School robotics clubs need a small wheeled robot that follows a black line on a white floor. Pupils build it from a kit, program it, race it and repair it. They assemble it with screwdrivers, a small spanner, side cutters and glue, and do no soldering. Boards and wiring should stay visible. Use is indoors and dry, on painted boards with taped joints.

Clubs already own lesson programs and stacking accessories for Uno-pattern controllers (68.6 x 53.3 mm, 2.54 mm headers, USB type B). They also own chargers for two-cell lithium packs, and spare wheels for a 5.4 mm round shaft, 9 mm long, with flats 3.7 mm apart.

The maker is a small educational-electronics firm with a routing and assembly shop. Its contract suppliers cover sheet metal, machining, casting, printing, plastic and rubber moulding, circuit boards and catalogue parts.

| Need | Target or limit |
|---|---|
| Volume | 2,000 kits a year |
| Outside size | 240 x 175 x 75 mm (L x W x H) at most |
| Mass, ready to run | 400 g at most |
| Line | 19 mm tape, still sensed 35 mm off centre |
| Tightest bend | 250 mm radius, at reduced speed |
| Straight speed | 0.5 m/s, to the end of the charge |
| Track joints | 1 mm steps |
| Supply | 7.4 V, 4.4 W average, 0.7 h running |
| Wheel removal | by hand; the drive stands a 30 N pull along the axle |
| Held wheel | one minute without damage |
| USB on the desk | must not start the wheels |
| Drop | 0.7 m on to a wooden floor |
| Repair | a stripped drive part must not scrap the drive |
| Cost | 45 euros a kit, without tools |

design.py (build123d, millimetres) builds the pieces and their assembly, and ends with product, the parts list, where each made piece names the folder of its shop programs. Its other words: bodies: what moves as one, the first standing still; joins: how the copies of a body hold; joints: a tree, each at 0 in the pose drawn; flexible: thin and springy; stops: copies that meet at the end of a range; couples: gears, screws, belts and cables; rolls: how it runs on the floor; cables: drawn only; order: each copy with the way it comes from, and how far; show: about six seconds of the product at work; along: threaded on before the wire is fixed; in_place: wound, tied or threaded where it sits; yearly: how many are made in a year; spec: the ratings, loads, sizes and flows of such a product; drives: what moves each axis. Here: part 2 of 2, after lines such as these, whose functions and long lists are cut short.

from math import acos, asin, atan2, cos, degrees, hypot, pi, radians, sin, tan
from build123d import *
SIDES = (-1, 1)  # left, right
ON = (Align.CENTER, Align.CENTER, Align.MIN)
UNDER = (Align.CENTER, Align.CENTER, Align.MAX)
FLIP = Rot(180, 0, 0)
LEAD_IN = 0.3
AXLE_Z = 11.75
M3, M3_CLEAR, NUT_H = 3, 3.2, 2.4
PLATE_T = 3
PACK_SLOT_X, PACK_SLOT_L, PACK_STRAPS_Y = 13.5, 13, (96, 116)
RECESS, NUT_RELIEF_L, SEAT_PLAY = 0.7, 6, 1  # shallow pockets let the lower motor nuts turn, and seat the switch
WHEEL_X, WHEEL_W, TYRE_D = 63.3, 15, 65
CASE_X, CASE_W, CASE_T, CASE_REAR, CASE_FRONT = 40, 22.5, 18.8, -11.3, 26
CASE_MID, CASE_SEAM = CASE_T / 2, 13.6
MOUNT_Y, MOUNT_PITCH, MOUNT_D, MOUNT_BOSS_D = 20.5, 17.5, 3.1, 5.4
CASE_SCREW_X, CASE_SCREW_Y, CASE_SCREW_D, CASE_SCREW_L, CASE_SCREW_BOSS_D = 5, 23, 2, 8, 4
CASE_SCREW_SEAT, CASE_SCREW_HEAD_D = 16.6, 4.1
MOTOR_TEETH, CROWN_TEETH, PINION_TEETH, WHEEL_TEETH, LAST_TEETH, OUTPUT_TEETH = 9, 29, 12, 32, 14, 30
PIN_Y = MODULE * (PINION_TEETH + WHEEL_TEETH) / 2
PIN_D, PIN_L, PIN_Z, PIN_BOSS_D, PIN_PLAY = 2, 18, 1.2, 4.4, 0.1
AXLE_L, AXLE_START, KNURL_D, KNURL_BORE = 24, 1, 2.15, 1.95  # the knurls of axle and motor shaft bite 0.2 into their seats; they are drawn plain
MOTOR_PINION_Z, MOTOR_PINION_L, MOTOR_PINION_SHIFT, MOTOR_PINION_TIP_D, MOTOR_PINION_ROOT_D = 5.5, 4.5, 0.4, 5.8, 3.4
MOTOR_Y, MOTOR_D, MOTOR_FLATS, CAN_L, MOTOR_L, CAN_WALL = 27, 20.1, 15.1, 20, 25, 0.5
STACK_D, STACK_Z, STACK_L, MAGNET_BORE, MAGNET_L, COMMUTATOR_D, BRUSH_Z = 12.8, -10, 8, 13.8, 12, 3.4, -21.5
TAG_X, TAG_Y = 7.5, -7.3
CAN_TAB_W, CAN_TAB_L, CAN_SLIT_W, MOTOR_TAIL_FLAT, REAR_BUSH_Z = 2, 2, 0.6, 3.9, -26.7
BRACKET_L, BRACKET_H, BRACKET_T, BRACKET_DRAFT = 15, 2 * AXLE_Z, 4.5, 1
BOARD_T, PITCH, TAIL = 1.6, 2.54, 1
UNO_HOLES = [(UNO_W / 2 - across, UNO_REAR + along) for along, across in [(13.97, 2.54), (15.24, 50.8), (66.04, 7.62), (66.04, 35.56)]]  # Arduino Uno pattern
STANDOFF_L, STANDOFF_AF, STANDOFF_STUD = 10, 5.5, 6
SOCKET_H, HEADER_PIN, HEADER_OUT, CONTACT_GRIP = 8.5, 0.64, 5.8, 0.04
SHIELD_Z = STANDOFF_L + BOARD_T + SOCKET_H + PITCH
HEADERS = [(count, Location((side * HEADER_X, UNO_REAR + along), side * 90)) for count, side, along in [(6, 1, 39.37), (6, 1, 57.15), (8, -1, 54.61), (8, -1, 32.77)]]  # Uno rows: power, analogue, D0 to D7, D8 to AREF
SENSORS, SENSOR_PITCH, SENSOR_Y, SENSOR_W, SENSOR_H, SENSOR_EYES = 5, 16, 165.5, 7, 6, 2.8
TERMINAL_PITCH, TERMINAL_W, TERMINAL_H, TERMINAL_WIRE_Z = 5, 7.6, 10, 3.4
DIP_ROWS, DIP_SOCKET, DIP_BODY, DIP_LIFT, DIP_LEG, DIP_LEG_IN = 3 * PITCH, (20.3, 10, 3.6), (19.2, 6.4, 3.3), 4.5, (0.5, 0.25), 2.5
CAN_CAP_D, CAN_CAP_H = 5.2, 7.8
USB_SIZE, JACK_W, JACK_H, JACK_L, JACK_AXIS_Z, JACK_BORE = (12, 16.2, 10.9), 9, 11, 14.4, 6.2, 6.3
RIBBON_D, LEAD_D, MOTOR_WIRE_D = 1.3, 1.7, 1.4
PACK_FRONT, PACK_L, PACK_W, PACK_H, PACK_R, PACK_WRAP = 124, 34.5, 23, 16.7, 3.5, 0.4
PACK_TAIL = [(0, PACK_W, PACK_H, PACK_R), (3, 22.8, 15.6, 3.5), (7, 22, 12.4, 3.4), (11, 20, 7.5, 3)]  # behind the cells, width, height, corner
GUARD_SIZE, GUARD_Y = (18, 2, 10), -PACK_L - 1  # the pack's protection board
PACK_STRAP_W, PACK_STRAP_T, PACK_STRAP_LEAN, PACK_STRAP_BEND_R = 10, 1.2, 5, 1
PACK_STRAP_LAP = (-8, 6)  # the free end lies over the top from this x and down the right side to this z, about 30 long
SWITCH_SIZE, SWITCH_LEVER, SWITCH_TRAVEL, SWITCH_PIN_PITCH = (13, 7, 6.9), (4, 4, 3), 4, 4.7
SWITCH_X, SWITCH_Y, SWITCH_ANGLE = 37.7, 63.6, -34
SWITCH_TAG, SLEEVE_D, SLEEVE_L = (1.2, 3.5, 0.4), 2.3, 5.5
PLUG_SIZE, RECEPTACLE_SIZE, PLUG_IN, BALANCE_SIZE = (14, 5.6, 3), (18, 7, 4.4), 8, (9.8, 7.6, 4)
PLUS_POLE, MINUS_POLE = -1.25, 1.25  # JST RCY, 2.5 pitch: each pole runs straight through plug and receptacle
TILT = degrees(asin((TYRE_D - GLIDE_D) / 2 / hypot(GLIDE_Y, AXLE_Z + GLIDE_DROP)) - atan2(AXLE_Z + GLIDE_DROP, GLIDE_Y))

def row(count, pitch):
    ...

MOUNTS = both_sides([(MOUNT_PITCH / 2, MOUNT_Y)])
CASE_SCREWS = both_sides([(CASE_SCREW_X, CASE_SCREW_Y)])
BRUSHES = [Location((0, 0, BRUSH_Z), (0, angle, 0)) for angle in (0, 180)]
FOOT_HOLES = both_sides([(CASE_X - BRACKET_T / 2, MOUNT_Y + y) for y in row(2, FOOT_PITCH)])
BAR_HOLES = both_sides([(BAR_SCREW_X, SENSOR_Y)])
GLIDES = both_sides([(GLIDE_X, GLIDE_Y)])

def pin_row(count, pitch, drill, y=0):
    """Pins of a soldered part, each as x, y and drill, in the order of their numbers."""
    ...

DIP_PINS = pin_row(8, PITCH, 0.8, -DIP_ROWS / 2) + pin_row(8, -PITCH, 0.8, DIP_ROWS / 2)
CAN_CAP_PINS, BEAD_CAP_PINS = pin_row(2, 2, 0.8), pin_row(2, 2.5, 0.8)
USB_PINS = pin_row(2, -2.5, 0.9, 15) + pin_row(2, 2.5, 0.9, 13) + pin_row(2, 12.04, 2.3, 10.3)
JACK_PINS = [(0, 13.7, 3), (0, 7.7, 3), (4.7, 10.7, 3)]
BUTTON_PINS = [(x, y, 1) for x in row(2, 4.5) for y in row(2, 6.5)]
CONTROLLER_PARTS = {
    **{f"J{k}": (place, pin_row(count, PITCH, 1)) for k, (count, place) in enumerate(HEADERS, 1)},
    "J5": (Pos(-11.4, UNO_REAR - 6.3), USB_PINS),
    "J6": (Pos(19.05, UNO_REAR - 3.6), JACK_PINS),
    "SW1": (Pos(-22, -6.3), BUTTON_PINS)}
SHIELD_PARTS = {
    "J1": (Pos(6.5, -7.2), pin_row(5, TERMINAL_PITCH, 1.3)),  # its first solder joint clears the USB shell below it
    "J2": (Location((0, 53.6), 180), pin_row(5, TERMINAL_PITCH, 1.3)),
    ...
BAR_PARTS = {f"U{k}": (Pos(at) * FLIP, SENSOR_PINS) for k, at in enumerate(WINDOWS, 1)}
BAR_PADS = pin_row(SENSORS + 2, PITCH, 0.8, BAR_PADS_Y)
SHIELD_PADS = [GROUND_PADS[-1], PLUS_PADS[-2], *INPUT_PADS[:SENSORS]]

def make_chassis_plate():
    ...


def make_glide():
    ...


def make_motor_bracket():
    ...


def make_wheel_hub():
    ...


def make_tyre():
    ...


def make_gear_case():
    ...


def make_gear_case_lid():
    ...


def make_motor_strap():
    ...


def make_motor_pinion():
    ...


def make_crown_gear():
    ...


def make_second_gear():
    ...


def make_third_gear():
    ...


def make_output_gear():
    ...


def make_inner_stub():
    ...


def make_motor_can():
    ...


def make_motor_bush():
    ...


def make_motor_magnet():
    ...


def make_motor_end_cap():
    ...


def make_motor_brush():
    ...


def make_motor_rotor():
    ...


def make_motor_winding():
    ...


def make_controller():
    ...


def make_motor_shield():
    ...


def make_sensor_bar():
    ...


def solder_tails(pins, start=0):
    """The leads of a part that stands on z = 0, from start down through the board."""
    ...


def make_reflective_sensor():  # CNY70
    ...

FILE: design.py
def make_header_socket(count):
    tails = solder_tails(pin_row(count, PITCH, 1))
    with BuildPart() as strip:
        Box(count * PITCH, PITCH, SOCKET_H, align=ON)
        with BuildSketch(Plane.XY.offset(SOCKET_H)):
            with GridLocations(PITCH, 0, count, 1):
                Rectangle(HEADER_PIN - CONTACT_GRIP, HEADER_PIN - CONTACT_GRIP)  # the contacts' grip
        extrude(amount=-HEADER_OUT - 0.7, mode=Mode.SUBTRACT)
        with Locations(*[(x, 0, SOCKET_H) for x in row(count, PITCH)]):
            Cone(HEADER_PIN / 3, HEADER_PIN + 0.1, 0.5, align=UNDER, mode=Mode.SUBTRACT)
        add(tails)
    return strip.part


def make_header_pins(count):
    with BuildPart() as pins:
        with Locations(*[(x, 0, -BOARD_T - TAIL) for x in row(count, PITCH)]):
            Box(HEADER_PIN, HEADER_PIN, BOARD_T + TAIL + PITCH + HEADER_OUT, align=ON)
    return pins.part


def make_header_bar(count):
    pins = make_header_pins(count)
    with BuildPart() as bar:
        Box(count * PITCH, PITCH, PITCH, align=ON)
        add(pins, mode=Mode.SUBTRACT)
    return bar.part


def make_jumper():
    with BuildPart() as jumper:
        with Locations((0, 0, PITCH)):
            Box(2 * PITCH, PITCH, 6.4, align=ON)
            with GridLocations(PITCH, 0, 2, 1):
                Box(HEADER_PIN - CONTACT_GRIP, HEADER_PIN - CONTACT_GRIP, 6.4, align=ON, mode=Mode.SUBTRACT)
            with Locations((0, 0, 6.4)):
                Box(1.5 * PITCH, PITCH / 2, 1.2, align=UNDER, mode=Mode.SUBTRACT)
                Box(PITCH / 2, PITCH, 1.6, align=UNDER, mode=Mode.SUBTRACT)
    return jumper.part


def make_terminal_clamps(count):
    tails = solder_tails(pin_row(count, TERMINAL_PITCH, 1.3), start=1.2)
    with BuildPart() as clamps:
        with Locations(*[(x, 0, TERMINAL_WIRE_Z) for x in row(count, TERMINAL_PITCH)]):
            Box(3.2, 5.6, 4.4)
            with Locations((0, -0.5, 0)):
                Box(2.4, 5, 2.8, mode=Mode.SUBTRACT)
            with Locations((0, 0, 2.2)):
                Cylinder(1.6, 3, align=ON)  # screw head
            with Locations((0, 0, 5.2)):
                Box(0.6, 4, 1.4, rotation=(0, 0, 30), mode=Mode.SUBTRACT)
        add(tails)
    return clamps.part


def make_terminal_housing(count):
    half, tails = TERMINAL_W / 2, solder_tails(pin_row(count, TERMINAL_PITCH, 1.3), start=1.2)
    with BuildPart() as housing:
        with BuildSketch(Plane.YZ):
            Polygon((-half, 0), (half, 0), (half, 6.2), (half - 1.4, TERMINAL_H), (0.9 - half, TERMINAL_H), (-half, 6.8), align=None)
        extrude(amount=count * TERMINAL_PITCH / 2, both=True)
        with Locations(*[(x, 0, TERMINAL_WIRE_Z) for x in row(count, TERMINAL_PITCH)]):
            with Locations((0, -0.6, 0)):
                Box(3.2, 6.8, 4.4, mode=Mode.SUBTRACT)
            Cylinder(1.8, TERMINAL_H, align=ON, mode=Mode.SUBTRACT)
        with Locations(*[(x, half, 7) for x in row(count - 1, TERMINAL_PITCH)]):
            Box(0.6, 2.6, 3, align=ON, mode=Mode.SUBTRACT)
        add(tails, mode=Mode.SUBTRACT)
    return housing.part


def make_chip_socket():
    length, width, height = DIP_SOCKET
    tails = solder_tails(DIP_PINS)
    with BuildPart() as socket:
        Box(length, width, height, align=ON)
        with Locations((0, 0, height)):
            Box(length, width / 2, 1, align=UNDER, mode=Mode.SUBTRACT)
            with GridLocations(PITCH, DIP_ROWS, 8, 2):
                Box(DIP_LEG[0], DIP_LEG[1] - CONTACT_GRIP, DIP_LEG_IN + 0.3, align=UNDER, mode=Mode.SUBTRACT)
        add(tails)
    return socket.part


def make_chip_body():
    length, width, height = DIP_BODY
    with BuildPart() as body:
        with Locations((0, 0, DIP_LIFT)):
            Box(length, width, height, align=ON)
        chamfer(body.faces().sort_by(Axis.Z)[-1].edges(), 0.25)
        with Locations((-length / 2, 0, DIP_LIFT + height)):
            Hole(0.9, 0.7)  # marks pin 1
    return body.part


def make_chip_legs():
    (width, thickness), seat, root = DIP_LEG, DIP_SOCKET[2], DIP_LIFT + DIP_BODY[2] / 2
    with BuildPart() as legs:
        with GridLocations(PITCH, DIP_ROWS, 8, 2):
            with Locations((0, 0, seat)):
                Box(3 * width, thickness, root - seat, align=ON)
                Box(width, thickness, DIP_LEG_IN, align=UNDER)
        with GridLocations(PITCH, (DIP_ROWS + DIP_BODY[1]) / 2, 8, 2):
            with Locations((0, 0, root)):
                Box(3 * width, (DIP_ROWS - DIP_BODY[1]) / 2, thickness, align=UNDER)
    return legs.part


def make_capacitor_can():
    tails = solder_tails(CAN_CAP_PINS)
    with BuildPart() as can:
        Cylinder(CAN_CAP_D / 2 - 0.2, CAN_CAP_H - 0.2, align=ON)
        add(tails)
    return can.part


def make_capacitor_sleeve():
    with BuildPart() as sleeve:
        Cylinder(CAN_CAP_D / 2, CAN_CAP_H, align=ON)
        fillet(sleeve.edges().group_by(Axis.Z)[-1], 0.4)
        Cylinder(CAN_CAP_D / 2 - 0.2, CAN_CAP_H - 0.2, align=ON, mode=Mode.SUBTRACT)
        Hole(CAN_CAP_D / 2 - 0.7)
    return sleeve.part


def make_ceramic_capacitor():
    tails = solder_tails(BEAD_CAP_PINS)
    with BuildPart() as bead:
        with Locations((0, 0, 4.8)):
            Box(4.4, 2.6, 4)
        fillet(bead.edges(), 1.2)
        with Locations(*[(x, y) for x, y, _ in BEAD_CAP_PINS]):
            Cone(0.45, 0.85, 4.4, align=ON)
        add(tails)
    return bead.part


def make_usb_insert():
    width, length, height = USB_SIZE
    tails = solder_tails(USB_PINS[:4], start=0.4)
    with BuildPart() as insert:
        with Locations((0, length / 2 + 0.2, height / 2)):
            Box(width - 0.8, length - 0.4, height - 0.8)
        with BuildSketch(Plane.XZ.shift_origin((0, 0, height / 2))) as mouth:  # USB type B: 8.45 x 7.8 round a 5.6 x 3.2 tongue
            Rectangle(8.45, 7.8)
            chamfer(mouth.vertices().group_by(Axis.Y)[-1], 1.5)
            Rectangle(5.6, 3.2, mode=Mode.SUBTRACT)
        extrude(amount=-9, mode=Mode.SUBTRACT)
        add(tails)
    return insert.part


def make_usb_shell():
    width, length, height = USB_SIZE
    tails, leads = solder_tails(USB_PINS[4:], start=0.4), solder_tails(USB_PINS[:4], start=0.4)
    with BuildPart() as shell:
        with Locations((0, length / 2, height / 2)):
            Box(width, length, height)
            fillet(shell.edges().filter_by(Axis.Y), 0.4)
            with Locations((0, 0.4, 0)):
                Box(width - 0.8, length, height - 0.8, mode=Mode.SUBTRACT)
            Box(9.4, length, 8.6, mode=Mode.SUBTRACT)
        add(tails)
        add(leads, mode=Mode.SUBTRACT)
    return shell.part


def make_jack_contacts():
    tails = solder_tails(JACK_PINS)
    with BuildPart() as contacts:
        with Locations((0, 1.2, JACK_AXIS_Z)):
            Sphere(1)
            Cylinder(1, 8.8, rotation=(-90, 0, 0), align=ON)  # centre pin of a 5.5 x 2.1 plug
        with Locations((JACK_W / 2, JACK_PINS[2][1])):
            Box(0.3, 2, 4, align=(Align.MIN, Align.CENTER, Align.MIN))
        add(tails)
    return contacts.part


def make_jack_body():
    with BuildPart() as jack:
        with BuildSketch(Plane.XZ) as barrel:
            Rectangle(JACK_W, JACK_H - 1.2, align=(Align.CENTER, Align.MIN))
            fillet(barrel.vertices().group_by(Axis.Y)[-1], 3.6)
        extrude(amount=-JACK_L)
        Box(JACK_W, 3.5, JACK_H, align=(Align.CENTER, Align.MIN, Align.MIN))
        with Locations(Plane.XZ * Pos(0, JACK_AXIS_Z)):
            Hole(JACK_BORE / 2, 10)
    return jack.part


def make_button_body():
    tails = solder_tails(BUTTON_PINS, start=2)
    with BuildPart() as body:
        Box(6, 6, 3, align=ON)
        add(tails)
    return body.part


def make_button_cap():
    with BuildPart() as cap:
        with Locations((0, 0, 3)):
            Cylinder(1.6, 1.4, align=ON)
        fillet(cap.edges().group_by(Axis.Z)[-1], 0.3)
    return cap.part


# Battery, its straps, switch and plugs

def make_battery_guard():
    with BuildPart() as guard:
        with Locations((0, GUARD_Y)):
            Box(*GUARD_SIZE)
    return guard.part


def make_battery_wrap():
    """y = 0 is the pack's front end, z = 0 its middle."""
    guard = make_battery_guard()
    with BuildPart() as wrap:  # the tail, which holds tabs and leads, is drawn solid
        for behind, width, height, corner in PACK_TAIL:
            with BuildSketch(Plane.XZ.offset(PACK_L + behind)):
                RectangleRounded(width, height, corner)
        loft()
        fillet(wrap.faces().sort_by(Axis.Y)[0].edges(), 1.5)
        with BuildSketch(Plane.XZ):
            RectangleRounded(PACK_W, PACK_H, PACK_R)
        extrude(amount=PACK_L)
        fillet(wrap.faces().sort_by(Axis.Y)[-1].edges(), 1.2)
        with BuildSketch(Plane.XZ.offset(2 * PACK_WRAP)):
            RectangleRounded(PACK_W - 2 * PACK_WRAP, PACK_H - 2 * PACK_WRAP, PACK_R)
        extrude(amount=PACK_L - 2 * PACK_WRAP, mode=Mode.SUBTRACT)
        with BuildSketch(Plane.XZ):  # the sleeve's open end
            RectangleRounded(PACK_W - 4, PACK_H - 4, PACK_R)
        extrude(amount=2 * PACK_WRAP, mode=Mode.SUBTRACT)
        add(guard, mode=Mode.SUBTRACT)
    return wrap.part


def make_battery_cells():
    width, thickness, seam = PACK_W - 2 * PACK_WRAP, PACK_H / 2 - PACK_WRAP, 1
    with BuildPart() as cells:
        with BuildSketch(Plane.XZ.offset(2 * PACK_WRAP)):  # two pouches, one on the other
            RectangleRounded(width, 2 * thickness, PACK_R)
            with PolarLocations(width / 2, 2):
                Rectangle(seam, seam, rotation=45, mode=Mode.SUBTRACT)
        extrude(amount=PACK_L - 2 * PACK_WRAP)
    return cells.part


def make_battery_strap():
    top = RIBBON_D + PACK_H
    corner = PACK_W / 2 - PACK_R + PACK_R * tan(radians(45 - PACK_STRAP_LEAN / 2))
    foot = corner + (top + PLATE_T) * tan(radians(PACK_STRAP_LEAN))
    with BuildPart() as strap:
        with BuildSketch(Plane.XZ) as loop:  # round the battery, through two slots and under the plate
            Polygon((-foot, -PLATE_T), (foot, -PLATE_T), (corner, top), (-corner, top), align=None)
            fillet(loop.vertices().group_by(Axis.Y)[-1], PACK_R)
            fillet(loop.vertices().group_by(Axis.Y)[0], PACK_STRAP_BEND_R)
            inside = loop.face()
            offset(amount=PACK_STRAP_T)
            outside = loop.face()
            offset(amount=PACK_STRAP_T)  # a second layer, kept only where the free end laps over
            with Locations(PACK_STRAP_LAP):
                Rectangle(2 * PACK_W, 2 * PACK_H, align=(Align.MIN, Align.MIN), mode=Mode.INTERSECT)
            add(outside)
            add(inside, mode=Mode.SUBTRACT)
        extrude(amount=PACK_STRAP_W / 2, both=True)
    return strap.part


def make_switch_body():
    length, depth, height = SWITCH_SIZE
    with BuildPart() as body:  # lies on its side, the lever toward +y
        Box(length, depth, height, align=ON)
        with Locations((0, depth / 2, height / 2)):
            Box(SWITCH_LEVER[0] + SWITCH_TRAVEL, 4, SWITCH_LEVER[2] + 0.1, mode=Mode.SUBTRACT)
        with Locations(*[(x, -depth / 2, height / 2) for x in row(3, SWITCH_PIN_PITCH)]):
            Box(*SWITCH_TAG, align=(Align.CENTER, Align.MAX, Align.CENTER))
    return body.part


def make_tag_sleeve():
    width, length, thickness = SWITCH_TAG
    with BuildPart() as sleeve:  # shrunk over a switch tag and the end of its lead; z runs along the tag
        Cylinder(SLEEVE_D / 2, SLEEVE_L, align=ON)
        Box(width - CONTACT_GRIP, thickness - CONTACT_GRIP, length, align=ON, mode=Mode.SUBTRACT)
        with Locations((0, 0, SLEEVE_L)):
            Hole(LEAD_D / 2, SLEEVE_L - length / 2)
    return sleeve.part


def make_switch_lever():
    length, out, thickness = SWITCH_LEVER
    with BuildPart() as lever:
        with Locations((-SWITCH_TRAVEL / 2, SWITCH_SIZE[1] / 2 - 1.95, SWITCH_SIZE[2] / 2)):
            Box(length, out + 1.95, thickness, align=(Align.CENTER, Align.MIN, Align.CENTER))
    return lever.part


def make_battery_plug(less=0):
    length, width, height = PLUG_SIZE
    with BuildPart() as plug:  # JST RCY; its bevelled edges key it
        with Locations((PLUG_IN - length / 2, 0)):
            Box(length, width - less, height - less)
        chamfer(plug.edges().filter_by(Axis.X).group_by(Axis.Z)[-1], 0.7)
    return plug.part


def make_lead_socket():
    plug = make_battery_plug(less=CONTACT_GRIP)
    with BuildPart() as socket:
        with Locations((RECEPTACLE_SIZE[0] / 2, 0)):
            Box(*RECEPTACLE_SIZE)
        fillet(socket.edges().filter_by(Axis.X), 0.5)
        add(plug, mode=Mode.SUBTRACT)
    return socket.part


def make_balance_plug():  # JST XH, three ways
    with BuildPart() as plug:
        Box(*BALANCE_SIZE, align=ON)
        with Locations(*[(x, -BALANCE_SIZE[1] / 2, BALANCE_SIZE[2] / 2) for x in row(3, 2.5)]):
            Box(1, 6, 1, mode=Mode.SUBTRACT)
    return plug.part


# Standard fasteners

def pan_screw(diameter, length, head_d, head_h):
    with BuildPart() as screw:
        Cylinder(head_d / 2, head_h, align=ON)
        fillet(screw.edges().group_by(Axis.Z)[-1], 0.55 * head_h)
        with BuildSketch(Plane.XY.offset(head_h)):  # cross recess
            Rectangle(0.55 * head_d, 0.14 * head_d)
            Rectangle(0.14 * head_d, 0.55 * head_d)
        extrude(amount=-0.55 * head_h, mode=Mode.SUBTRACT)
        Cylinder(diameter / 2, length, align=UNDER)
        chamfer(screw.edges().group_by(Axis.Z)[0], 0.12 * diameter)
    return screw.part


def make_screw(length):
    return pan_screw(M3, length, 5.6, 2.4)


def make_case_screw():
    return pan_screw(CASE_SCREW_D, CASE_SCREW_L, 3.8, 1.66)


def hexagon(height):
    """An M3 hexagon with turned ends."""
    with BuildPart() as bar:
        Cylinder(0.59 * STANDOFF_AF, height, align=ON)
        chamfer(bar.edges().filter_by(GeomType.CIRCLE), 0.08 * STANDOFF_AF)
        with BuildSketch():
            RegularPolygon(STANDOFF_AF / 2, 6, major_radius=False, rotation=30)
        extrude(amount=height, mode=Mode.INTERSECT)
    return bar.part


def make_nut():
    body = hexagon(NUT_H)
    with BuildPart() as nut:
        add(body)
        Hole(M3 / 2)
    return nut.part


def make_standoff():
    body = hexagon(STANDOFF_L)
    with BuildPart() as standoff:
        add(body)
        Cylinder(M3 / 2, STANDOFF_STUD, align=UNDER)
        chamfer(standoff.edges().group_by(Axis.Z)[0], LEAD_IN)
        with Locations((0, 0, STANDOFF_L)):
            Hole(M3 / 2, STANDOFF_STUD)
    return standoff.part


def make_dowel(length):
    with BuildPart() as dowel:
        Cylinder(PIN_D / 2, length, align=ON)
        chamfer(dowel.edges().filter_by(GeomType.CIRCLE), 0.2)
    return dowel.part


# Places
CHASSIS = Pos(0, 0, TYRE_D / 2) * Rot(-TILT, 0, 0) * Pos(0, 0, -AXLE_Z)
UNDERSIDE = CHASSIS * Pos(0, 0, -PLATE_T)
DRIVES = [CHASSIS * Pos(side * CASE_X, 0, AXLE_Z) * Rot(0, side * 90, 0) for side in SIDES]
MOTORS = [drive * Pos(0, MOTOR_Y, CASE_MID) * Rot(90, 0, 0) for drive in DRIVES]
WHEELS = [drive * Pos(0, 0, WHEEL_X - CASE_X) for drive in DRIVES]
BRACKETS = [CHASSIS * Plane((side * CASE_X, MOUNT_Y, 0), (0, -side, 0), (-side, 0, 0)).location for side in SIDES]
CONTROLLER_TOP = CHASSIS * Pos(0, 0, STANDOFF_L + BOARD_T)
SHIELD_TOP = CHASSIS * Pos(0, 0, SHIELD_Z + BOARD_T)
PACK = CHASSIS * Pos(0, PACK_FRONT, RIBBON_D + PACK_H / 2)
SWITCH = CHASSIS * Location((SWITCH_X, SWITCH_Y, -RECESS), SWITCH_ANGLE)
SWITCH_TAGS = [SWITCH * Pos(x, -SWITCH_SIZE[1] / 2, SWITCH_SIZE[2] / 2) * Rot(90, 0, 0) for x in row(3, SWITCH_PIN_PITCH)]
PLUGS = CHASSIS * Location((-1.5, 64, 9), 8)
BALANCE_PLUG = CHASSIS * Location((24.5, 82.5), 135)


def on_shield(*references):
    return [SHIELD_TOP * SHIELD_PARTS[reference][0] for reference in references]


def on_controller(*references):
    return [CONTROLLER_TOP * CONTROLLER_PARTS[reference][0] for reference in references]


def under_shield(count):
    return [CHASSIS * Pos(0, 0, SHIELD_Z) * place * FLIP for pins, place in HEADERS if pins == count]


def copies(piece, places):
    return [place * piece for place in places]


if __name__ == "__main__":
    nut, screw_8, chip_body, chip_legs = make_nut(), make_screw(8), make_chip_body(), make_chip_legs()
    assembly = Compound(children=[
        CHASSIS * make_chassis_plate(),  # Chassis plate-1
        *copies(make_glide(), [CHASSIS * Pos(at) for at in GLIDES]),  # Glide
        *copies(make_motor_bracket(), BRACKETS),  # Motor bracket
        *copies(make_gear_case(), DRIVES),  # Gear case
        *copies(make_gear_case_lid(), DRIVES),  # Gear case lid
        *copies(make_case_screw(), [drive * Pos(x, y, CASE_SCREW_SEAT) for drive in DRIVES for x, y in CASE_SCREWS]),  # Case screw
        *copies(make_dowel(PIN_L), [drive * Pos(0, PIN_Y, PIN_Z) for drive in DRIVES]),  # Gear pin
        *copies(make_dowel(AXLE_L), [drive * Pos(0, 0, AXLE_START) for drive in DRIVES]),  # Axle
        *copies(make_inner_stub(), DRIVES),  # Inner stub
        *copies(make_crown_gear(), [drive * Pos(0, PIN_Y) for drive in DRIVES]),  # Crown gear
        *copies(make_second_gear(), DRIVES),  # Second gear
        *copies(make_third_gear(), [drive * Pos(0, PIN_Y) for drive in DRIVES]),  # Third gear
        *copies(make_output_gear(), DRIVES),  # Output gear
        *copies(make_motor_pinion(), [motor * Pos(0, 0, MOTOR_PINION_Z) for motor in MOTORS]),  # Motor pinion
        *copies(make_motor_can(), MOTORS),  # Motor can
        *copies(make_motor_end_cap(), MOTORS),  # Motor end cap
        *copies(make_motor_brush(), [motor * place for motor in MOTORS for place in BRUSHES]),  # Motor brush
        *copies(make_motor_bush(), [motor * Pos(0, 0, z) for motor in MOTORS for z in (0, REAR_BUSH_Z)]),  # Motor bush
        *copies(make_motor_magnet(), [motor * Rot(0, 0, angle) for motor in MOTORS for angle in (0, 180)]),  # Motor magnet
        *copies(make_motor_rotor(), MOTORS),  # Motor rotor
        *copies(make_motor_winding(), MOTORS),  # Motor winding
        *copies(make_motor_strap(), DRIVES),  # Motor strap
        *copies(make_wheel_hub(), WHEELS),  # Wheel hub
        *copies(make_tyre(), [wheel * Pos(0, 0, WHEEL_W / 2) for wheel in WHEELS]),  # Tyre
        *copies(make_screw(30), [drive * Pos(x, y, CASE_T) for drive in DRIVES for x, y in MOUNTS]),  # Motor screw
        *copies(nut, [drive * Pos(x, y, -BRACKET_T) * FLIP for drive in DRIVES for x, y in MOUNTS]),  # Motor nut
        *copies(screw_8, [UNDERSIDE * Pos(at) * FLIP for at in FOOT_HOLES]),  # Bracket screw
        *copies(make_standoff(), [CHASSIS * Pos(at) for at in UNO_HOLES]),  # Standoff
        *copies(nut, [UNDERSIDE * Pos(at) * FLIP for at in UNO_HOLES]),  # Standoff nut
        *copies(make_screw(6), [CONTROLLER_TOP * Pos(at) for at in UNO_HOLES]),  # Board screw
        CHASSIS * Pos(0, 0, STANDOFF_L) * make_controller(),  # Controller-1
        *copies(make_header_socket(6), on_controller("J1", "J2")),  # Short header socket
        *copies(make_header_socket(8), on_controller("J3", "J4")),  # Long header socket
        *copies(make_usb_shell(), on_controller("J5")),  # USB socket shell
        *copies(make_usb_insert(), on_controller("J5")),  # USB socket insert
        *copies(make_jack_body(), on_controller("J6")),  # Barrel jack body
        *copies(make_jack_contacts(), on_controller("J6")),  # Barrel jack contacts
        *copies(make_button_body(), on_controller("SW1")),  # Reset button body
        *copies(make_button_cap(), on_controller("SW1")),  # Reset button cap
        CHASSIS * Pos(0, 0, SHIELD_Z) * make_motor_shield(),  # Motor shield-1
        *copies(make_header_bar(6), under_shield(6)),  # Short header bar
        *copies(make_header_pins(6), under_shield(6)),  # Short header pins
        *copies(make_header_bar(8), under_shield(8)),  # Long header bar
        *copies(make_header_pins(8), under_shield(8)),  # Long header pins
        *copies(make_terminal_housing(5), on_shield("J1", "J2")),  # Motor terminal housing
        *copies(make_terminal_clamps(5), on_shield("J1", "J2")),  # Motor terminal clamps
        *copies(make_terminal_housing(2), on_shield("J3")),  # Supply terminal housing
        *copies(make_terminal_clamps(2), on_shield("J3")),  # Supply terminal clamps
        *copies(make_header_bar(2), on_shield("J4")),  # Jumper header bar

        *copies(make_header_pins(2), on_shield("J4")),  # Jumper header pins
        *copies(make_jumper(), on_shield("J4")),  # Jumper
        *copies(make_chip_socket(), on_shield("U1", "U2", "U3")),  # Chip socket
        *copies(chip_body, on_shield("U1", "U2")),  # Motor driver
        *copies(chip_legs, on_shield("U1", "U2")),  # Motor driver legs
        *copies(chip_body, on_shield("U3")),  # Shift register
        *copies(chip_legs, on_shield("U3")),  # Shift register legs
        *copies(make_capacitor_can(), on_shield("C1", "C2", "C3", "C4", "C5")),  # Capacitor can
        *copies(make_capacitor_sleeve(), on_shield("C1", "C2", "C3", "C4", "C5")),  # Capacitor sleeve
        *copies(make_ceramic_capacitor(), on_shield("C6", "C7", "C8")),  # Ceramic capacitor
        CHASSIS * make_sensor_bar(),  # Sensor bar-1
        *copies(make_reflective_sensor(), [CHASSIS * place for place, _ in BAR_PARTS.values()]),  # Reflective sensor
        *copies(screw_8, [UNDERSIDE * Pos(at) * FLIP for at in BAR_HOLES]),  # Bar screw
        *copies(nut, [CHASSIS * Pos(x, y, BOARD_T) for x, y in BAR_HOLES]),  # Bar nut
        PACK * make_battery_wrap(),  # Battery wrap-1
        PACK * make_battery_cells(),  # Battery cells-1
        PACK * make_battery_guard(),  # Battery guard-1
        *copies(make_battery_strap(), [CHASSIS * Pos(0, y) for y in PACK_STRAPS_Y]),  # Battery strap
        PLUGS * make_battery_plug(),  # Battery plug-1
        PLUGS * make_lead_socket(),  # Lead socket-1
        BALANCE_PLUG * make_balance_plug(),  # Balance plug-1
        SWITCH * make_switch_body(),  # Switch body-1
        SWITCH * make_switch_lever(),  # Switch lever-1
        *copies(make_tag_sleeve(), SWITCH_TAGS),  # Tag sleeve
    ])


def point(x, y, z, frame=CHASSIS):
    return [round(v, 3) for v in (frame * Pos(x, y, z)).position]


def way(x, y, z, frame=CHASSIS):
    return [round(v, 5) for v in (frame * Pos(x, y, z)).position - frame.position]


def local(frame, x, y, z):
    """A point of a placed piece, on the chassis."""
    return tuple((CHASSIS.inverse() * frame * Pos(x, y, z)).position)


def wire(diameter, colour, *route):
    """A lead through points on the chassis; at each it heads from the one before to the one after."""
    spots = [Vector(p) for p in route]
    legs = [(b - a).normalized() for a, b in zip(spots, spots[1:])]
    headings = [(before + after).normalized() for before, after in zip(legs[:1] + legs, legs + legs[-1:])]
    return {"d": diameter, "finish": f"{colour} plastic", "through": [["frame", point(*p), way(*heading)] for p, heading in zip(spots, headings)]}


def flat_cable_core(k, colour):
    """From the bar, under battery and controller, up beside the right motor and over to the shield."""
    (bar_x, bar_y, _), (pad_x, pad_y, _) = BAR_PADS[k], SHIELD_PADS[k]
    x, low = 1.5 + k * RIBBON_D, RIBBON_D / 2
    turn_y = 36 + k * RIBBON_D
    return wire(RIBBON_D, colour, (bar_x, bar_y, BOARD_T), (bar_x, bar_y - 4.5, BOARD_T + 2), ((bar_x + x) / 2, 140, 2.6), *[(x, y, low) for y in (PACK_FRONT + 3, PACK_FRONT - 2, 90, 62, 54)],
                (x + 0.3 * (18 - x), turn_y + 0.3 * (54 - turn_y), low), (19, turn_y, low), (22.5, turn_y, low), *RISERS[k], (pad_x, pad_y, SHIELD_Z + BOARD_T))


def terminal(reference, pole, poles, out):
    return local(on_shield(reference)[0], row(poles, TERMINAL_PITCH)[pole], -out, TERMINAL_WIRE_Z)


def motor_lead(side, pole, colour, loop):
    """From the rear terminal round the back of the stack, under the controller and along the deck to the motor's upper (red) or lower tag."""
    upper = colour == RED
    tag = local(MOTORS[side > 0], -side * (1 if upper else -1) * (TAG_X + 0.9), TAG_Y + 0.1, BRUSH_Z)
    run = [(14.5, 14, 3), (20, 24, 3), (25.5, 33, 5.5), (29.5, 44, 10.5), (34.5, 48.5, 16)] if upper else [(12, 15, 1), (18, 25, 1.5), (23.5, 33, 2.5), (30, 45, 2.5), (35.5, 48, 3)]
    return wire(MOTOR_WIRE_D, colour, terminal("J1", pole, 5, 0), terminal("J1", pole, 5, 4.5), *loop, *[(side * x, y, z) for x, y, z in run], tag)


def switch_pin(k, out=0):
    return local(SWITCH_TAGS[k], 0, 0, SWITCH_TAG[1] - 0.2 + out)


def pack_exit(x, z, out=0):
    return local(PACK, x, -PACK_L - PACK_TAIL[-1][0] - out, z)


def unit(name, **parts):
    return {piece.replace("_", " "): {"bought": name, "material": material, "finish": finish, "grams": grams} for piece, (material, finish, grams) in parts.items()}


def made(material, finish, *pieces):
    return {piece: {"folder": piece.lower().replace(" ", "_"), "material": material, "finish": finish} for piece in pieces}


def numbers(piece, count, first=1):
    return [f"{piece}-{k}" for k in range(first, first + count)]


def put(names, direction=None, travel=20):
    return {"put": names, **({"from": direction, "travel": travel} if direction else {})}


RED, BLACK, WHITE = "#c8202a", "#18181a", "#eeeeea"
RAINBOW = ["#8a5a48", RED, "#ec7f38", "#e6cf3c", "#22ad68", "#2c55c8", "#6a35b8"]
RISERS = [  # the flat cable's cores, parted, between the deck and the shield
    [(31, 35.5, 1.5), (38, 32.5, 7), (34, 37.5, 26.5), (24.5, 46.5, 30)],
    [(31.5, 37, 1.5), (37.5, 34.5, 6), (34, 39, 28.5), (22.5, 46, 31.5)],
    [(31.5, 38.5, 1.5), (37, 36.5, 5.5), (33, 36, 25), (26.5, 38, 27)],
    [(30, 40.5, 1.5), (36.5, 35.5, 8.5), (31, 37.5, 25), (26, 40, 26.5)],
    [(30.5, 42, 1.5), (38.5, 38, 7), (32.5, 38.5, 25), (26, 42.5, 27)],
    [(31.5, 43.5, 1.5), (38.5, 40, 5.5), (32.5, 40.5, 25.5), (26, 45, 27)],
    [(32, 45, 1.5), (38.5, 41.5, 5.5), (32.5, 42, 25), (26, 47.5, 27)]]
UP, DOWN, FORWARD, LEFTWARD = way(0, 0, 1), way(0, 0, -1), way(0, 1, 0), [-1, 0, 0]
DRIVE_NAMES = list(enumerate(("left", "right"), 1))
# Each stage from the wheel back to the motor: body, its gear, the gear that it meshes with, its axis ahead of the axle, ratio
STAGES = [("third gear", "Third gear", "wheel", "Output gear", PIN_Y, -OUTPUT_TEETH / LAST_TEETH),
          ("second gear", "Second gear", "third gear", "Third gear", 0, -WHEEL_TEETH / PINION_TEETH),
          ("crown gear", "Crown gear", "second gear", "Second gear", PIN_Y, -WHEEL_TEETH / PINION_TEETH)]


def drive_steps(n):
    out = way(0, 0, 1, DRIVES[n - 1])
    motor = [f"Motor {part}-{n}" for part in ("can", "end cap", "rotor", "winding")] + [name for part in ("brush", "bush", "magnet") for name in numbers(f"Motor {part}", 2, 2 * n - 1)]
    return [put([f"Gear case-{n}"]), put([f"Inner stub-{n}"], out, 30), put([f"Axle-{n}", f"Gear pin-{n}"], out, 25),
            *[put([f"{gear}-{n}"], out) for gear in ("Crown gear", "Second gear", "Third gear", "Output gear", "Gear case lid")], put(numbers("Case screw", 2, 2 * n - 1), out),
            {"group": f"motor {n}", "steps": [put(motor), put([f"Motor pinion-{n}"], way(0, -1, 0), 8)]}, put([f"@motor {n}"], FORWARD, 25), put([f"Motor strap-{n}"], FORWARD, 30),
            put(numbers("Motor screw", 2, 2 * n - 1), out, 35), put([f"Motor bracket-{n}"], [-v for v in out]), put(numbers("Motor nut", 2, 2 * n - 1), [-v for v in out], 10)]


ON_CONTROLLER = [numbers("Short header socket", 2) + numbers("Long header socket", 2), ["USB socket shell-1", "USB socket insert-1"], ["Barrel jack body-1", "Barrel jack contacts-1"], ["Reset button body-1", "Reset button cap-1"]]
ON_SHIELD = [*[[f"{size} terminal clamps-{k}", f"{size} terminal housing-{k}"] for size, k in (("Motor", 1), ("Motor", 2), ("Supply", 1))], ["Jumper header pins-1", "Jumper header bar-1"],
             *[[f"Capacitor can-{k}", f"Capacitor sleeve-{k}"] for k in range(1, 6)], *[[name] for name in numbers("Chip socket", 3) + numbers("Ceramic capacitor", 3)]]
UNDER_SHIELD = [[f"{size} header pins-{k}", f"{size} header bar-{k}"] for size in ("Short", "Long") for k in (1, 2)]
CHIPS = [["Motor driver legs-1", "Motor driver-1"], ["Motor driver legs-2", "Motor driver-2"], ["Shift register legs-1", "Shift register-1"]]

product = {
    "name": "Line follower robot",
    "yearly": 2000,
    "pieces": {
        **made("PC", "#141416 plastic", "Chassis plate"),
        **made("PA6", "#dcdce6 plastic", "Glide"),
        "Motor bracket": {"folder": "motor_bracket", "material": "zinc", "finish": "nickel"},
        **made("ABS", "#f2dc0a plastic", "Gear case", "Gear case lid"),
        **made("PA6", "#ece9e2 plastic", "Motor pinion", "Second gear", "Output gear", "Inner stub"),
        **made("acetal (POM)", "#f4f2ee plastic", "Crown gear", "Third gear"),
        **made("TPE", "#dededa plastic", "Motor strap"),
        **made("ABS", "#e8e8e4 plastic", "Wheel hub"),
        **made("rubber NR", "black rubber", "Tyre"),
        **made("FR4", "#17468c plastic", "Controller", "Motor shield"),
        **made("FR4", "#121214 plastic", "Sensor bar"),
        **unit("brushed DC motor, 130 size, 6 V, 12400 rpm, 1.1 A and 2.4 mN m stalled, knurled shaft", Motor_can=("zinc steel", "zinc steel", 5.5), Motor_end_cap=("nylon", "black plastic", 0.8), Motor_brush=("phosphor bronze", "brass", 0.08),
               Motor_bush=("bronze", "bronze", 0.15), Motor_magnet=("ferrite", "dark grey plastic", 2.1), Motor_rotor=("steel", "steel", 4.4), Motor_winding=("copper", "copper", 1.8)),
        "Gear pin": {"bought": f"ISO2338 {PIN_D}x{PIN_L}"},
        "Axle": {"bought": f"hardened steel shaft {PIN_D} x {AXLE_L}, both ends straight-knurled to {KNURL_D}", "material": "hardened shaft steel", "finish": "steel", "grams": 0.6},
        "Case screw": {"bought": f"TAPPING {CASE_SCREW_D}x{CASE_SCREW_L}"},
        # Motor and bracket screws carry a nylon locking patch and are tightened to 0.15 and 0.3 N m; they are drawn plain
        "Motor screw": {"bought": "ISO7045 M3x30"},
        "Bracket screw": {"bought": "ISO7045 M3x8"},
        "Bar screw": {"bought": "ISO7045 M3x8"},
        "Board screw": {"bought": "ISO7045 M3x6"},
        **{name: {"bought": "ISO4032 M3"} for name in ("Motor nut", "Standoff nut", "Bar nut")},
        "Standoff": {"bought": "male-female hexagon standoff M3 x 10 + 6, 5.5 across flats, brass", "material": "brass", "finish": "brass", "grams": 2.2,
                     "threads": [{"male": True, "d": M3, "pitch": 0.5, "from": [0, 0, -0.75], "to": [0, 0, -STANDOFF_STUD]}, {"male": False, "d": M3, "pitch": 0.5, "from": [0, 0, STANDOFF_L], "to": [0, 0, STANDOFF_L - STANDOFF_STUD]}]},
        **unit("socket strip, 6 ways, 2.54 mm pitch, 8.5 mm high", Short_header_socket=("pbt", "black plastic", 0.5)),
        **unit("socket strip, 8 ways, 2.54 mm pitch, 8.5 mm high", Long_header_socket=("pbt", "black plastic", 0.65)),
        **unit("USB socket type B, right angle, through-hole", USB_socket_shell=("brass", "nickel", 2.4), USB_socket_insert=("pbt", "white plastic", 1.4)),
        **unit("DC-005 barrel jack 5.5 x 2.1, 24 V 2.5 A", Barrel_jack_body=("pbt", "black plastic", 1.1), Barrel_jack_contacts=("brass", "tin", 0.5)),
        **unit("tactile switch 6 x 6 x 4.4, through-hole, 1.6 N", Reset_button_body=("steel", "tin", 0.25), Reset_button_cap=("nylon", "#a8343a plastic", 0.02)),
        **unit("pin strip, 6 ways, 2.54 mm pitch, tinned, 3 A", Short_header_bar=("pbt", "black plastic", 0.12), Short_header_pins=("brass", "tin", 0.24)),
        **unit("pin strip, 8 ways, 2.54 mm pitch, tinned, 3 A", Long_header_bar=("pbt", "black plastic", 0.16), Long_header_pins=("brass", "tin", 0.32)),
        **unit("pin strip, 2 ways, 2.54 mm pitch, tinned, 3 A", Jumper_header_bar=("pbt", "black plastic", 0.04), Jumper_header_pins=("brass", "tin", 0.08)),
        **unit("jumper 2.54 mm, 3 A", Jumper=("pbt", "#dcdc32 plastic", 0.1)),
        **unit("KF301 screw terminal, 5 poles, 5 mm pitch, 300 V 10 A", Motor_terminal_housing=("pa66", "#2b8fe6 plastic", 1.3), Motor_terminal_clamps=("brass", "tin", 3.1)),
        **unit("KF301 screw terminal, 2 poles, 5 mm pitch, 300 V 10 A", Supply_terminal_housing=("pa66", "#2b8fe6 plastic", 0.5), Supply_terminal_clamps=("brass", "tin", 1.25)),
        **unit("IC socket DIP-16, 7.62 mm", Chip_socket=("pbt", "black plastic", 0.8)),
        **unit("L293D dual H-bridge, DIP-16, 0.6 A, 1.2 A peak a channel", Motor_driver=("epoxy", "#2a2a2c plastic", 0.9), Motor_driver_legs=("copper", "tin", 0.2)),
        **unit("74HC595 shift register, DIP-16", Shift_register=("epoxy", "#2a2a2c plastic", 0.9), Shift_register_legs=("copper", "tin", 0.2)),
        **unit("electrolytic capacitor 47 uF 16 V, 5 x 7, radial", Capacitor_can=("aluminium", "aluminium", 0.3), Capacitor_sleeve=("pet", "black plastic", 0.03)),
        **unit("ceramic capacitor 100 nF 50 V, dipped, 2.5 mm pitch", Ceramic_capacitor=("ceramic", "#e2a238 plastic", 0.12)),
        **unit("CNY70 reflective optical sensor, 950 nm", Reflective_sensor=("epoxy", "black plastic", 0.5)),
        # The pack carries its own protection under the wrap
        **unit("protected lithium polymer battery 2S, 7.4 V, 450 mAh, 25C, cut-off over 7 A, under 3.0 V and over 4.25 V a cell, with balance lead",
               Battery_wrap=("pvc", "#101012 plastic", 3), Battery_cells=("lithium polymer", "#77756c plastic", 25), Battery_guard=("FR4", "green plastic", 1)),
        **unit("JST RCY plug, 2 poles, 3 A", Battery_plug=("nylon", "#d2281e plastic", 0.4)),
        **unit("JST RCY receptacle, 2 poles, 3 A", Lead_socket=("nylon", "#c8202a plastic", 0.6)),
        **unit("JST XH plug, 3 poles", Balance_plug=("nylon", "white plastic", 0.3)),
        "Battery strap": {"bought": "hook-and-loop strap 10 x 125, hooks on one face and loops on the other, nylon", "material": "nylon", "finish": "black plastic", "grams": 0.6, "flexible": True},
        **unit("slide switch SPDT, 13 x 6.9, 4 mm travel, 3 A", Switch_body=("zinc steel", "zinc steel", 1.5), Switch_lever=("pom", "black plastic", 0.3)),
        "Tag sleeve": {"bought": f"heat-shrink sleeve 2.4 x {SLEEVE_L}, 2 to 1", "material": "polyolefin", "finish": f"{RED} plastic", "grams": 0.02, "flexible": True},
    },
    "bodies": {
        "frame": ["Chassis plate-1"],
        **{f"{side} wheel": [f"{piece}-{n}" for piece in ("Tyre", "Wheel hub", "Output gear", "Axle", "Inner stub")] for n, side in DRIVE_NAMES},
        **{f"{side} {stage}": [f"{gear}-{n}"] for n, side in DRIVE_NAMES for stage, gear, *_ in STAGES},
        **{f"{side} rotor": [f"Motor {part}-{n}" for part in ("rotor", "winding", "pinion")] for n, side in DRIVE_NAMES},
        "switch lever": ["Switch lever-1"],
    },
    "joins": [
        # The tyre is stretched over the hub's flange and driven by two keys. The hub's two jaws spring over the flats until their beads drop in, and it pulls off by hand.
        *[[f"{a}-{n}", f"{b}-{n}", how] for n, _ in DRIVE_NAMES for a, b, how in [
            ("Tyre", "Wheel hub", "snap"), ("Wheel hub", "Output gear", "snap"), ("Axle", "Output gear", "press"), ("Axle", "Inner stub", "press"),
            ("Motor pinion", "Motor rotor", "press"), ("Motor strap", "Gear case", "snap")]],
        *[[glide, "Chassis plate-1", "press"] for glide in numbers("Glide", 2)],
        *[[name, "Controller-1", "solder"] for name in ON_CONTROLLER[0] + ["USB socket shell-1", "Barrel jack contacts-1", "Reset button body-1"]],
        *[[part[0], "Motor shield-1", "solder"] for part in ON_SHIELD + UNDER_SHIELD],
        *[[name, "Sensor bar-1", "solder"] for name in numbers("Reflective sensor", SENSORS)],
        # Shield, chips, jumper and battery plug are held by their sockets' spring contacts and pull out by hand
        *[[pins, socket, "press"] for (pins, _), socket in zip(UNDER_SHIELD, ON_CONTROLLER[0])],
        *[[legs, socket, "press"] for (legs, _), socket in zip(CHIPS, numbers("Chip socket", 3))],
        ["Jumper-1", "Jumper header pins-1", "press"], ["Battery plug-1", "Lead socket-1", "press"],
        # The straps also pinch the flat cable and pull the pack's left edge down to the plate; the pack is drawn level
        *[[strap, held, "tie"] for strap in numbers("Battery strap", 2) for held in ("Battery wrap-1", "Chassis plate-1")],
        ["Switch body-1", "Chassis plate-1", "glue"],  # bedded in its seat, whose walls take the lever's push
        *[[sleeve, "Switch body-1", "press"] for sleeve in numbers("Tag sleeve", 3)],  # shrunk on; one also covers the spare tag
    ],
    "joints": [  # the gears and the shafts' plain bearings in the case run in silicone grease
        *[{"name": f"{side} {stage}", "type": "hinge", "on": "frame", "moves": f"{side} {stage}", "at": point(0, y, z, DRIVES[n - 1]), "axis": LEFTWARD}
          for n, side in DRIVE_NAMES for stage, y, z in [("wheel", 0, CASE_T), *[(stage[0], stage[4], CASE_MID) for stage in STAGES]]],
        *[{"name": f"{side} rotor", "type": "hinge", "on": "frame", "moves": f"{side} rotor", "at": point(0, 0, 0, MOTORS[n - 1]), "axis": FORWARD} for n, side in DRIVE_NAMES],
        {"name": "power switch", "type": "slide", "on": "frame", "moves": "switch lever", "at": point(0, SWITCH_SIZE[1] / 2, SWITCH_SIZE[2] / 2, SWITCH), "axis": way(1, 0, 0, SWITCH), "range": [0, SWITCH_TRAVEL]},
    ],
    "stops": [{"joint": "power switch", "at": end, "between": ["Switch lever-1", "Switch body-1"]} for end in (0, SWITCH_TRAVEL)],
    "couples": [
        *[{"follows": f"{side} {stage}", "drive": f"{side} {before}", "ratio": ratio, "between": [f"{gear}-{n}", f"{mate}-{n}"]} for n, side in DRIVE_NAMES for stage, gear, before, mate, _, ratio in STAGES],
        *[{"follows": f"{side} rotor", "drive": f"{side} crown gear", "ratio": -SIDES[n - 1] * CROWN_TEETH / MOTOR_TEETH, "between": [f"Motor pinion-{n}", f"Crown gear-{n}"]} for n, side in DRIVE_NAMES],
    ],
    "drives": [{"joint": f"{side} wheel", "by": [f"Motor can-{n}", f"Motor rotor-{n}"], "rated": 0.02, "peak": 0.08, "speed": 1500} for n, side in DRIVE_NAMES],
    "rolls": {"along": [0, 1, 0], "wheels": [[f"{side} wheel", f"Tyre-{n}"] for n, side in DRIVE_NAMES]},
    # 7.4 V rail: battery (cuts off over 7 A), plug (3 A), slide switch (3 A; the stop), supply terminal, on 0.5 mm2 leads; 2.4 A with both motors stalled, 4.2 A for 40 ms if both reverse.
    # 5 V rail: a diode and the jumper pass 7.4 V to the controller's regulator (0.4 A on its copper field), which feeds processor, shield logic and sensor bar with 0.25 A.
    # The diode keeps barrel jack and USB off battery and motors: with the switch off they run the logic alone.
    # Right motor: rear L293D, poles 1 and 2 of the rear terminal. Left motor: front L293D, poles 4 and 5. Each 0.4 A at rated torque and 1.1 A stalled, on 0.25 mm2 leads.
    # Each chip's two bridges work in parallel (1.2 A, 2.4 A peak) behind a resettable fuse, which holds 0.5 A. If the wheel stays blocked on a low battery it may not open, so one that does has to be chosen; no fuse is in the model yet.
    # Sensors 1 to 5: analogue inputs A0 to A4, with 5 V and ground, by the seven-core flat cable. There are no brakes, encoders or fans.
    "cables": [
        *[flat_cable_core(k, colour) for k, colour in enumerate(RAINBOW)],
        motor_lead(1, 0, RED, [(-1, -19.5, 24.5), (9, -20.5, 17), (12, -12.5, 7.5), (13, -2, 4)]),
        motor_lead(1, 1, BLACK, [(2, -18, 23.5), (7.5, -17.5, 12.5), (10, -12.5, 4), (10.5, -2, 1.5)]),
        motor_lead(-1, 3, RED, [(9, -17, 24.5), (6, -20, 16.5), (2, -17.5, 8.5), (-5, -8, 4), (-10, 3, 3)]),
        motor_lead(-1, 4, BLACK, [(14, -18, 26), (11.5, -21.5, 18), (8, -17.5, 8.5), (-1, -8, 2), (-8, 4, 1)]),
        wire(LEAD_D, RED, pack_exit(-7, 0), pack_exit(-8, -0.8, 2), (-10.5, 73.5, 7), (-23.5, 70.5, 1.5), (-26, 63, 3), (-21, 58, 7), local(PLUGS, -8, PLUS_POLE, 0), local(PLUGS, PLUG_IN - PLUG_SIZE[0], PLUS_POLE, 0)),
        wire(LEAD_D, BLACK, pack_exit(-5, 1), pack_exit(-6, 0.8, 2), (-9.5, 72.5, 10), (-23.5, 71, 7), (-26, 64, 7.5), (-21, 59.5, 9), local(PLUGS, -8, MINUS_POLE, 0), local(PLUGS, PLUG_IN - PLUG_SIZE[0], MINUS_POLE, 0)),
        wire(LEAD_D, RED, local(PLUGS, RECEPTACLE_SIZE[0], PLUS_POLE, 0), local(PLUGS, RECEPTACLE_SIZE[0] + 3, PLUS_POLE, 0), (24, 62.5, 7.5), (27.5, 55, 4.2), switch_pin(1, 4), switch_pin(1, 2.2), switch_pin(1)),
        wire(LEAD_D, RED, switch_pin(2), switch_pin(2, 2.2), switch_pin(2, 4), (31.5, 45, 7.5), (30.5, 36.5, 16.5), (31.5, 25.5, 22.5), (33.5, 11.5, 26), terminal("J3", 0, 2, 7), terminal("J3", 0, 2, 0)),
        wire(LEAD_D, BLACK, local(PLUGS, RECEPTACLE_SIZE[0], MINUS_POLE, 0), local(PLUGS, RECEPTACLE_SIZE[0] + 4, MINUS_POLE, 0), (26.5, 66.5, 9.5), (30.5, 57, 11), (28.5, 47, 13.5), (28, 36, 18), (30, 27, 23.5), (32.5, 15.5, 27), terminal("J3", 1, 2, 7), terminal("J3", 1, 2, 0)),
        *[wire(RIBBON_D - 0.1, colour, pack_exit(7.6 - k * 1.3, 1), pack_exit(7.7 - k * 1.3, 0.8, 2), (11.5 - k * 0.3, 73 - k * 1.4, 7.5), local(BALANCE_PLUG, x * 0.7, 9, 3), local(BALANCE_PLUG, x, BALANCE_SIZE[1] / 2, 2))
          for k, (colour, x) in enumerate(zip((BLACK, WHITE, RED), row(3, -2.5)))],  # JST XH balance lead: minus, between the cells, plus
    ],
    # All soldering is done on the bench: two leads on each motor, two on the switch, and the flat cable on bar and shield. The motor leads and the flat cable
    # are laid on the open deck before battery and controller go over them; once the shield is plugged in, six wire ends are screwed into its terminals.
    "order": [
        put(["Chassis plate-1"]), put(numbers("Glide", 2), DOWN),
        put(numbers("Standoff", 4), UP), put(numbers("Standoff nut", 4), DOWN),
        *[step for n, side in DRIVE_NAMES for step in ({"group": f"{side} drive", "steps": drive_steps(n)}, put([f"@{side} drive"], UP, 30))],
        put(numbers("Bracket screw", 4), DOWN),
        {"group": "sensor bar", "steps": [put(["Sensor bar-1"]), put(numbers("Reflective sensor", SENSORS), DOWN)]},
        put(["@sensor bar"], UP), put(numbers("Bar screw", 2), DOWN), put(numbers("Bar nut", 2), UP),
        put(["Battery wrap-1", "Battery cells-1", "Battery guard-1"], UP, 30), {"put": numbers("Battery strap", 2), "in_place": "tied"},
        put(["Balance plug-1"], UP),  # it comes on the pack's leads, and lies in the open beside the pack for charging
        {"group": "controller", "steps": [put(["Controller-1"]), *[put(part, UP) for part in ON_CONTROLLER]]},
        put(["@controller"], UP, 30), put(numbers("Board screw", 4), UP),
        {"group": "shield", "steps": [put(["Motor shield-1"]), *[put(part, UP) for part in ON_SHIELD], *[put(part, DOWN) for part in UNDER_SHIELD], *[put(chip, UP) for chip in CHIPS], put(["Jumper-1"], UP)]},
        put(["@shield"], UP, 30),
        {"group": "switch", "steps": [put(["Switch body-1", "Switch lever-1"]), put(numbers("Tag sleeve", 3), way(0, -1, 0, SWITCH), 6)]}, put(["@switch"], UP),
        put(["Lead socket-1"], UP), put(["Battery plug-1"], way(-1, 0, 0, PLUGS), 10),
        *[step for n, side in DRIVE_NAMES for step in ({"group": f"{side} wheel", "steps": [put([f"Wheel hub-{n}"]), put([f"Tyre-{n}"], [SIDES[n - 1], 0, 0])]}, put([f"@{side} wheel"], [SIDES[n - 1], 0, 0]))],
    ],
    "show": [{"move": {"power switch": SWITCH_TRAVEL}, "seconds": 0.5}, {"light": True, "seconds": 0.4}, {"move": {"roll": 300}, "seconds": 3}, {"move": {"roll": 0}, "seconds": 2.5}],
    "spec": {"size": [160, 210, 65], "grams": 350, "volts": 7.4, "watts": 4.4, "run_hours": 0.7,
             "loads": [{"on": "Output gear-2", "newtons": 30, "way": [1, 0, 0]}]},  # the most that pulling a wheel off asks of the gear case
}
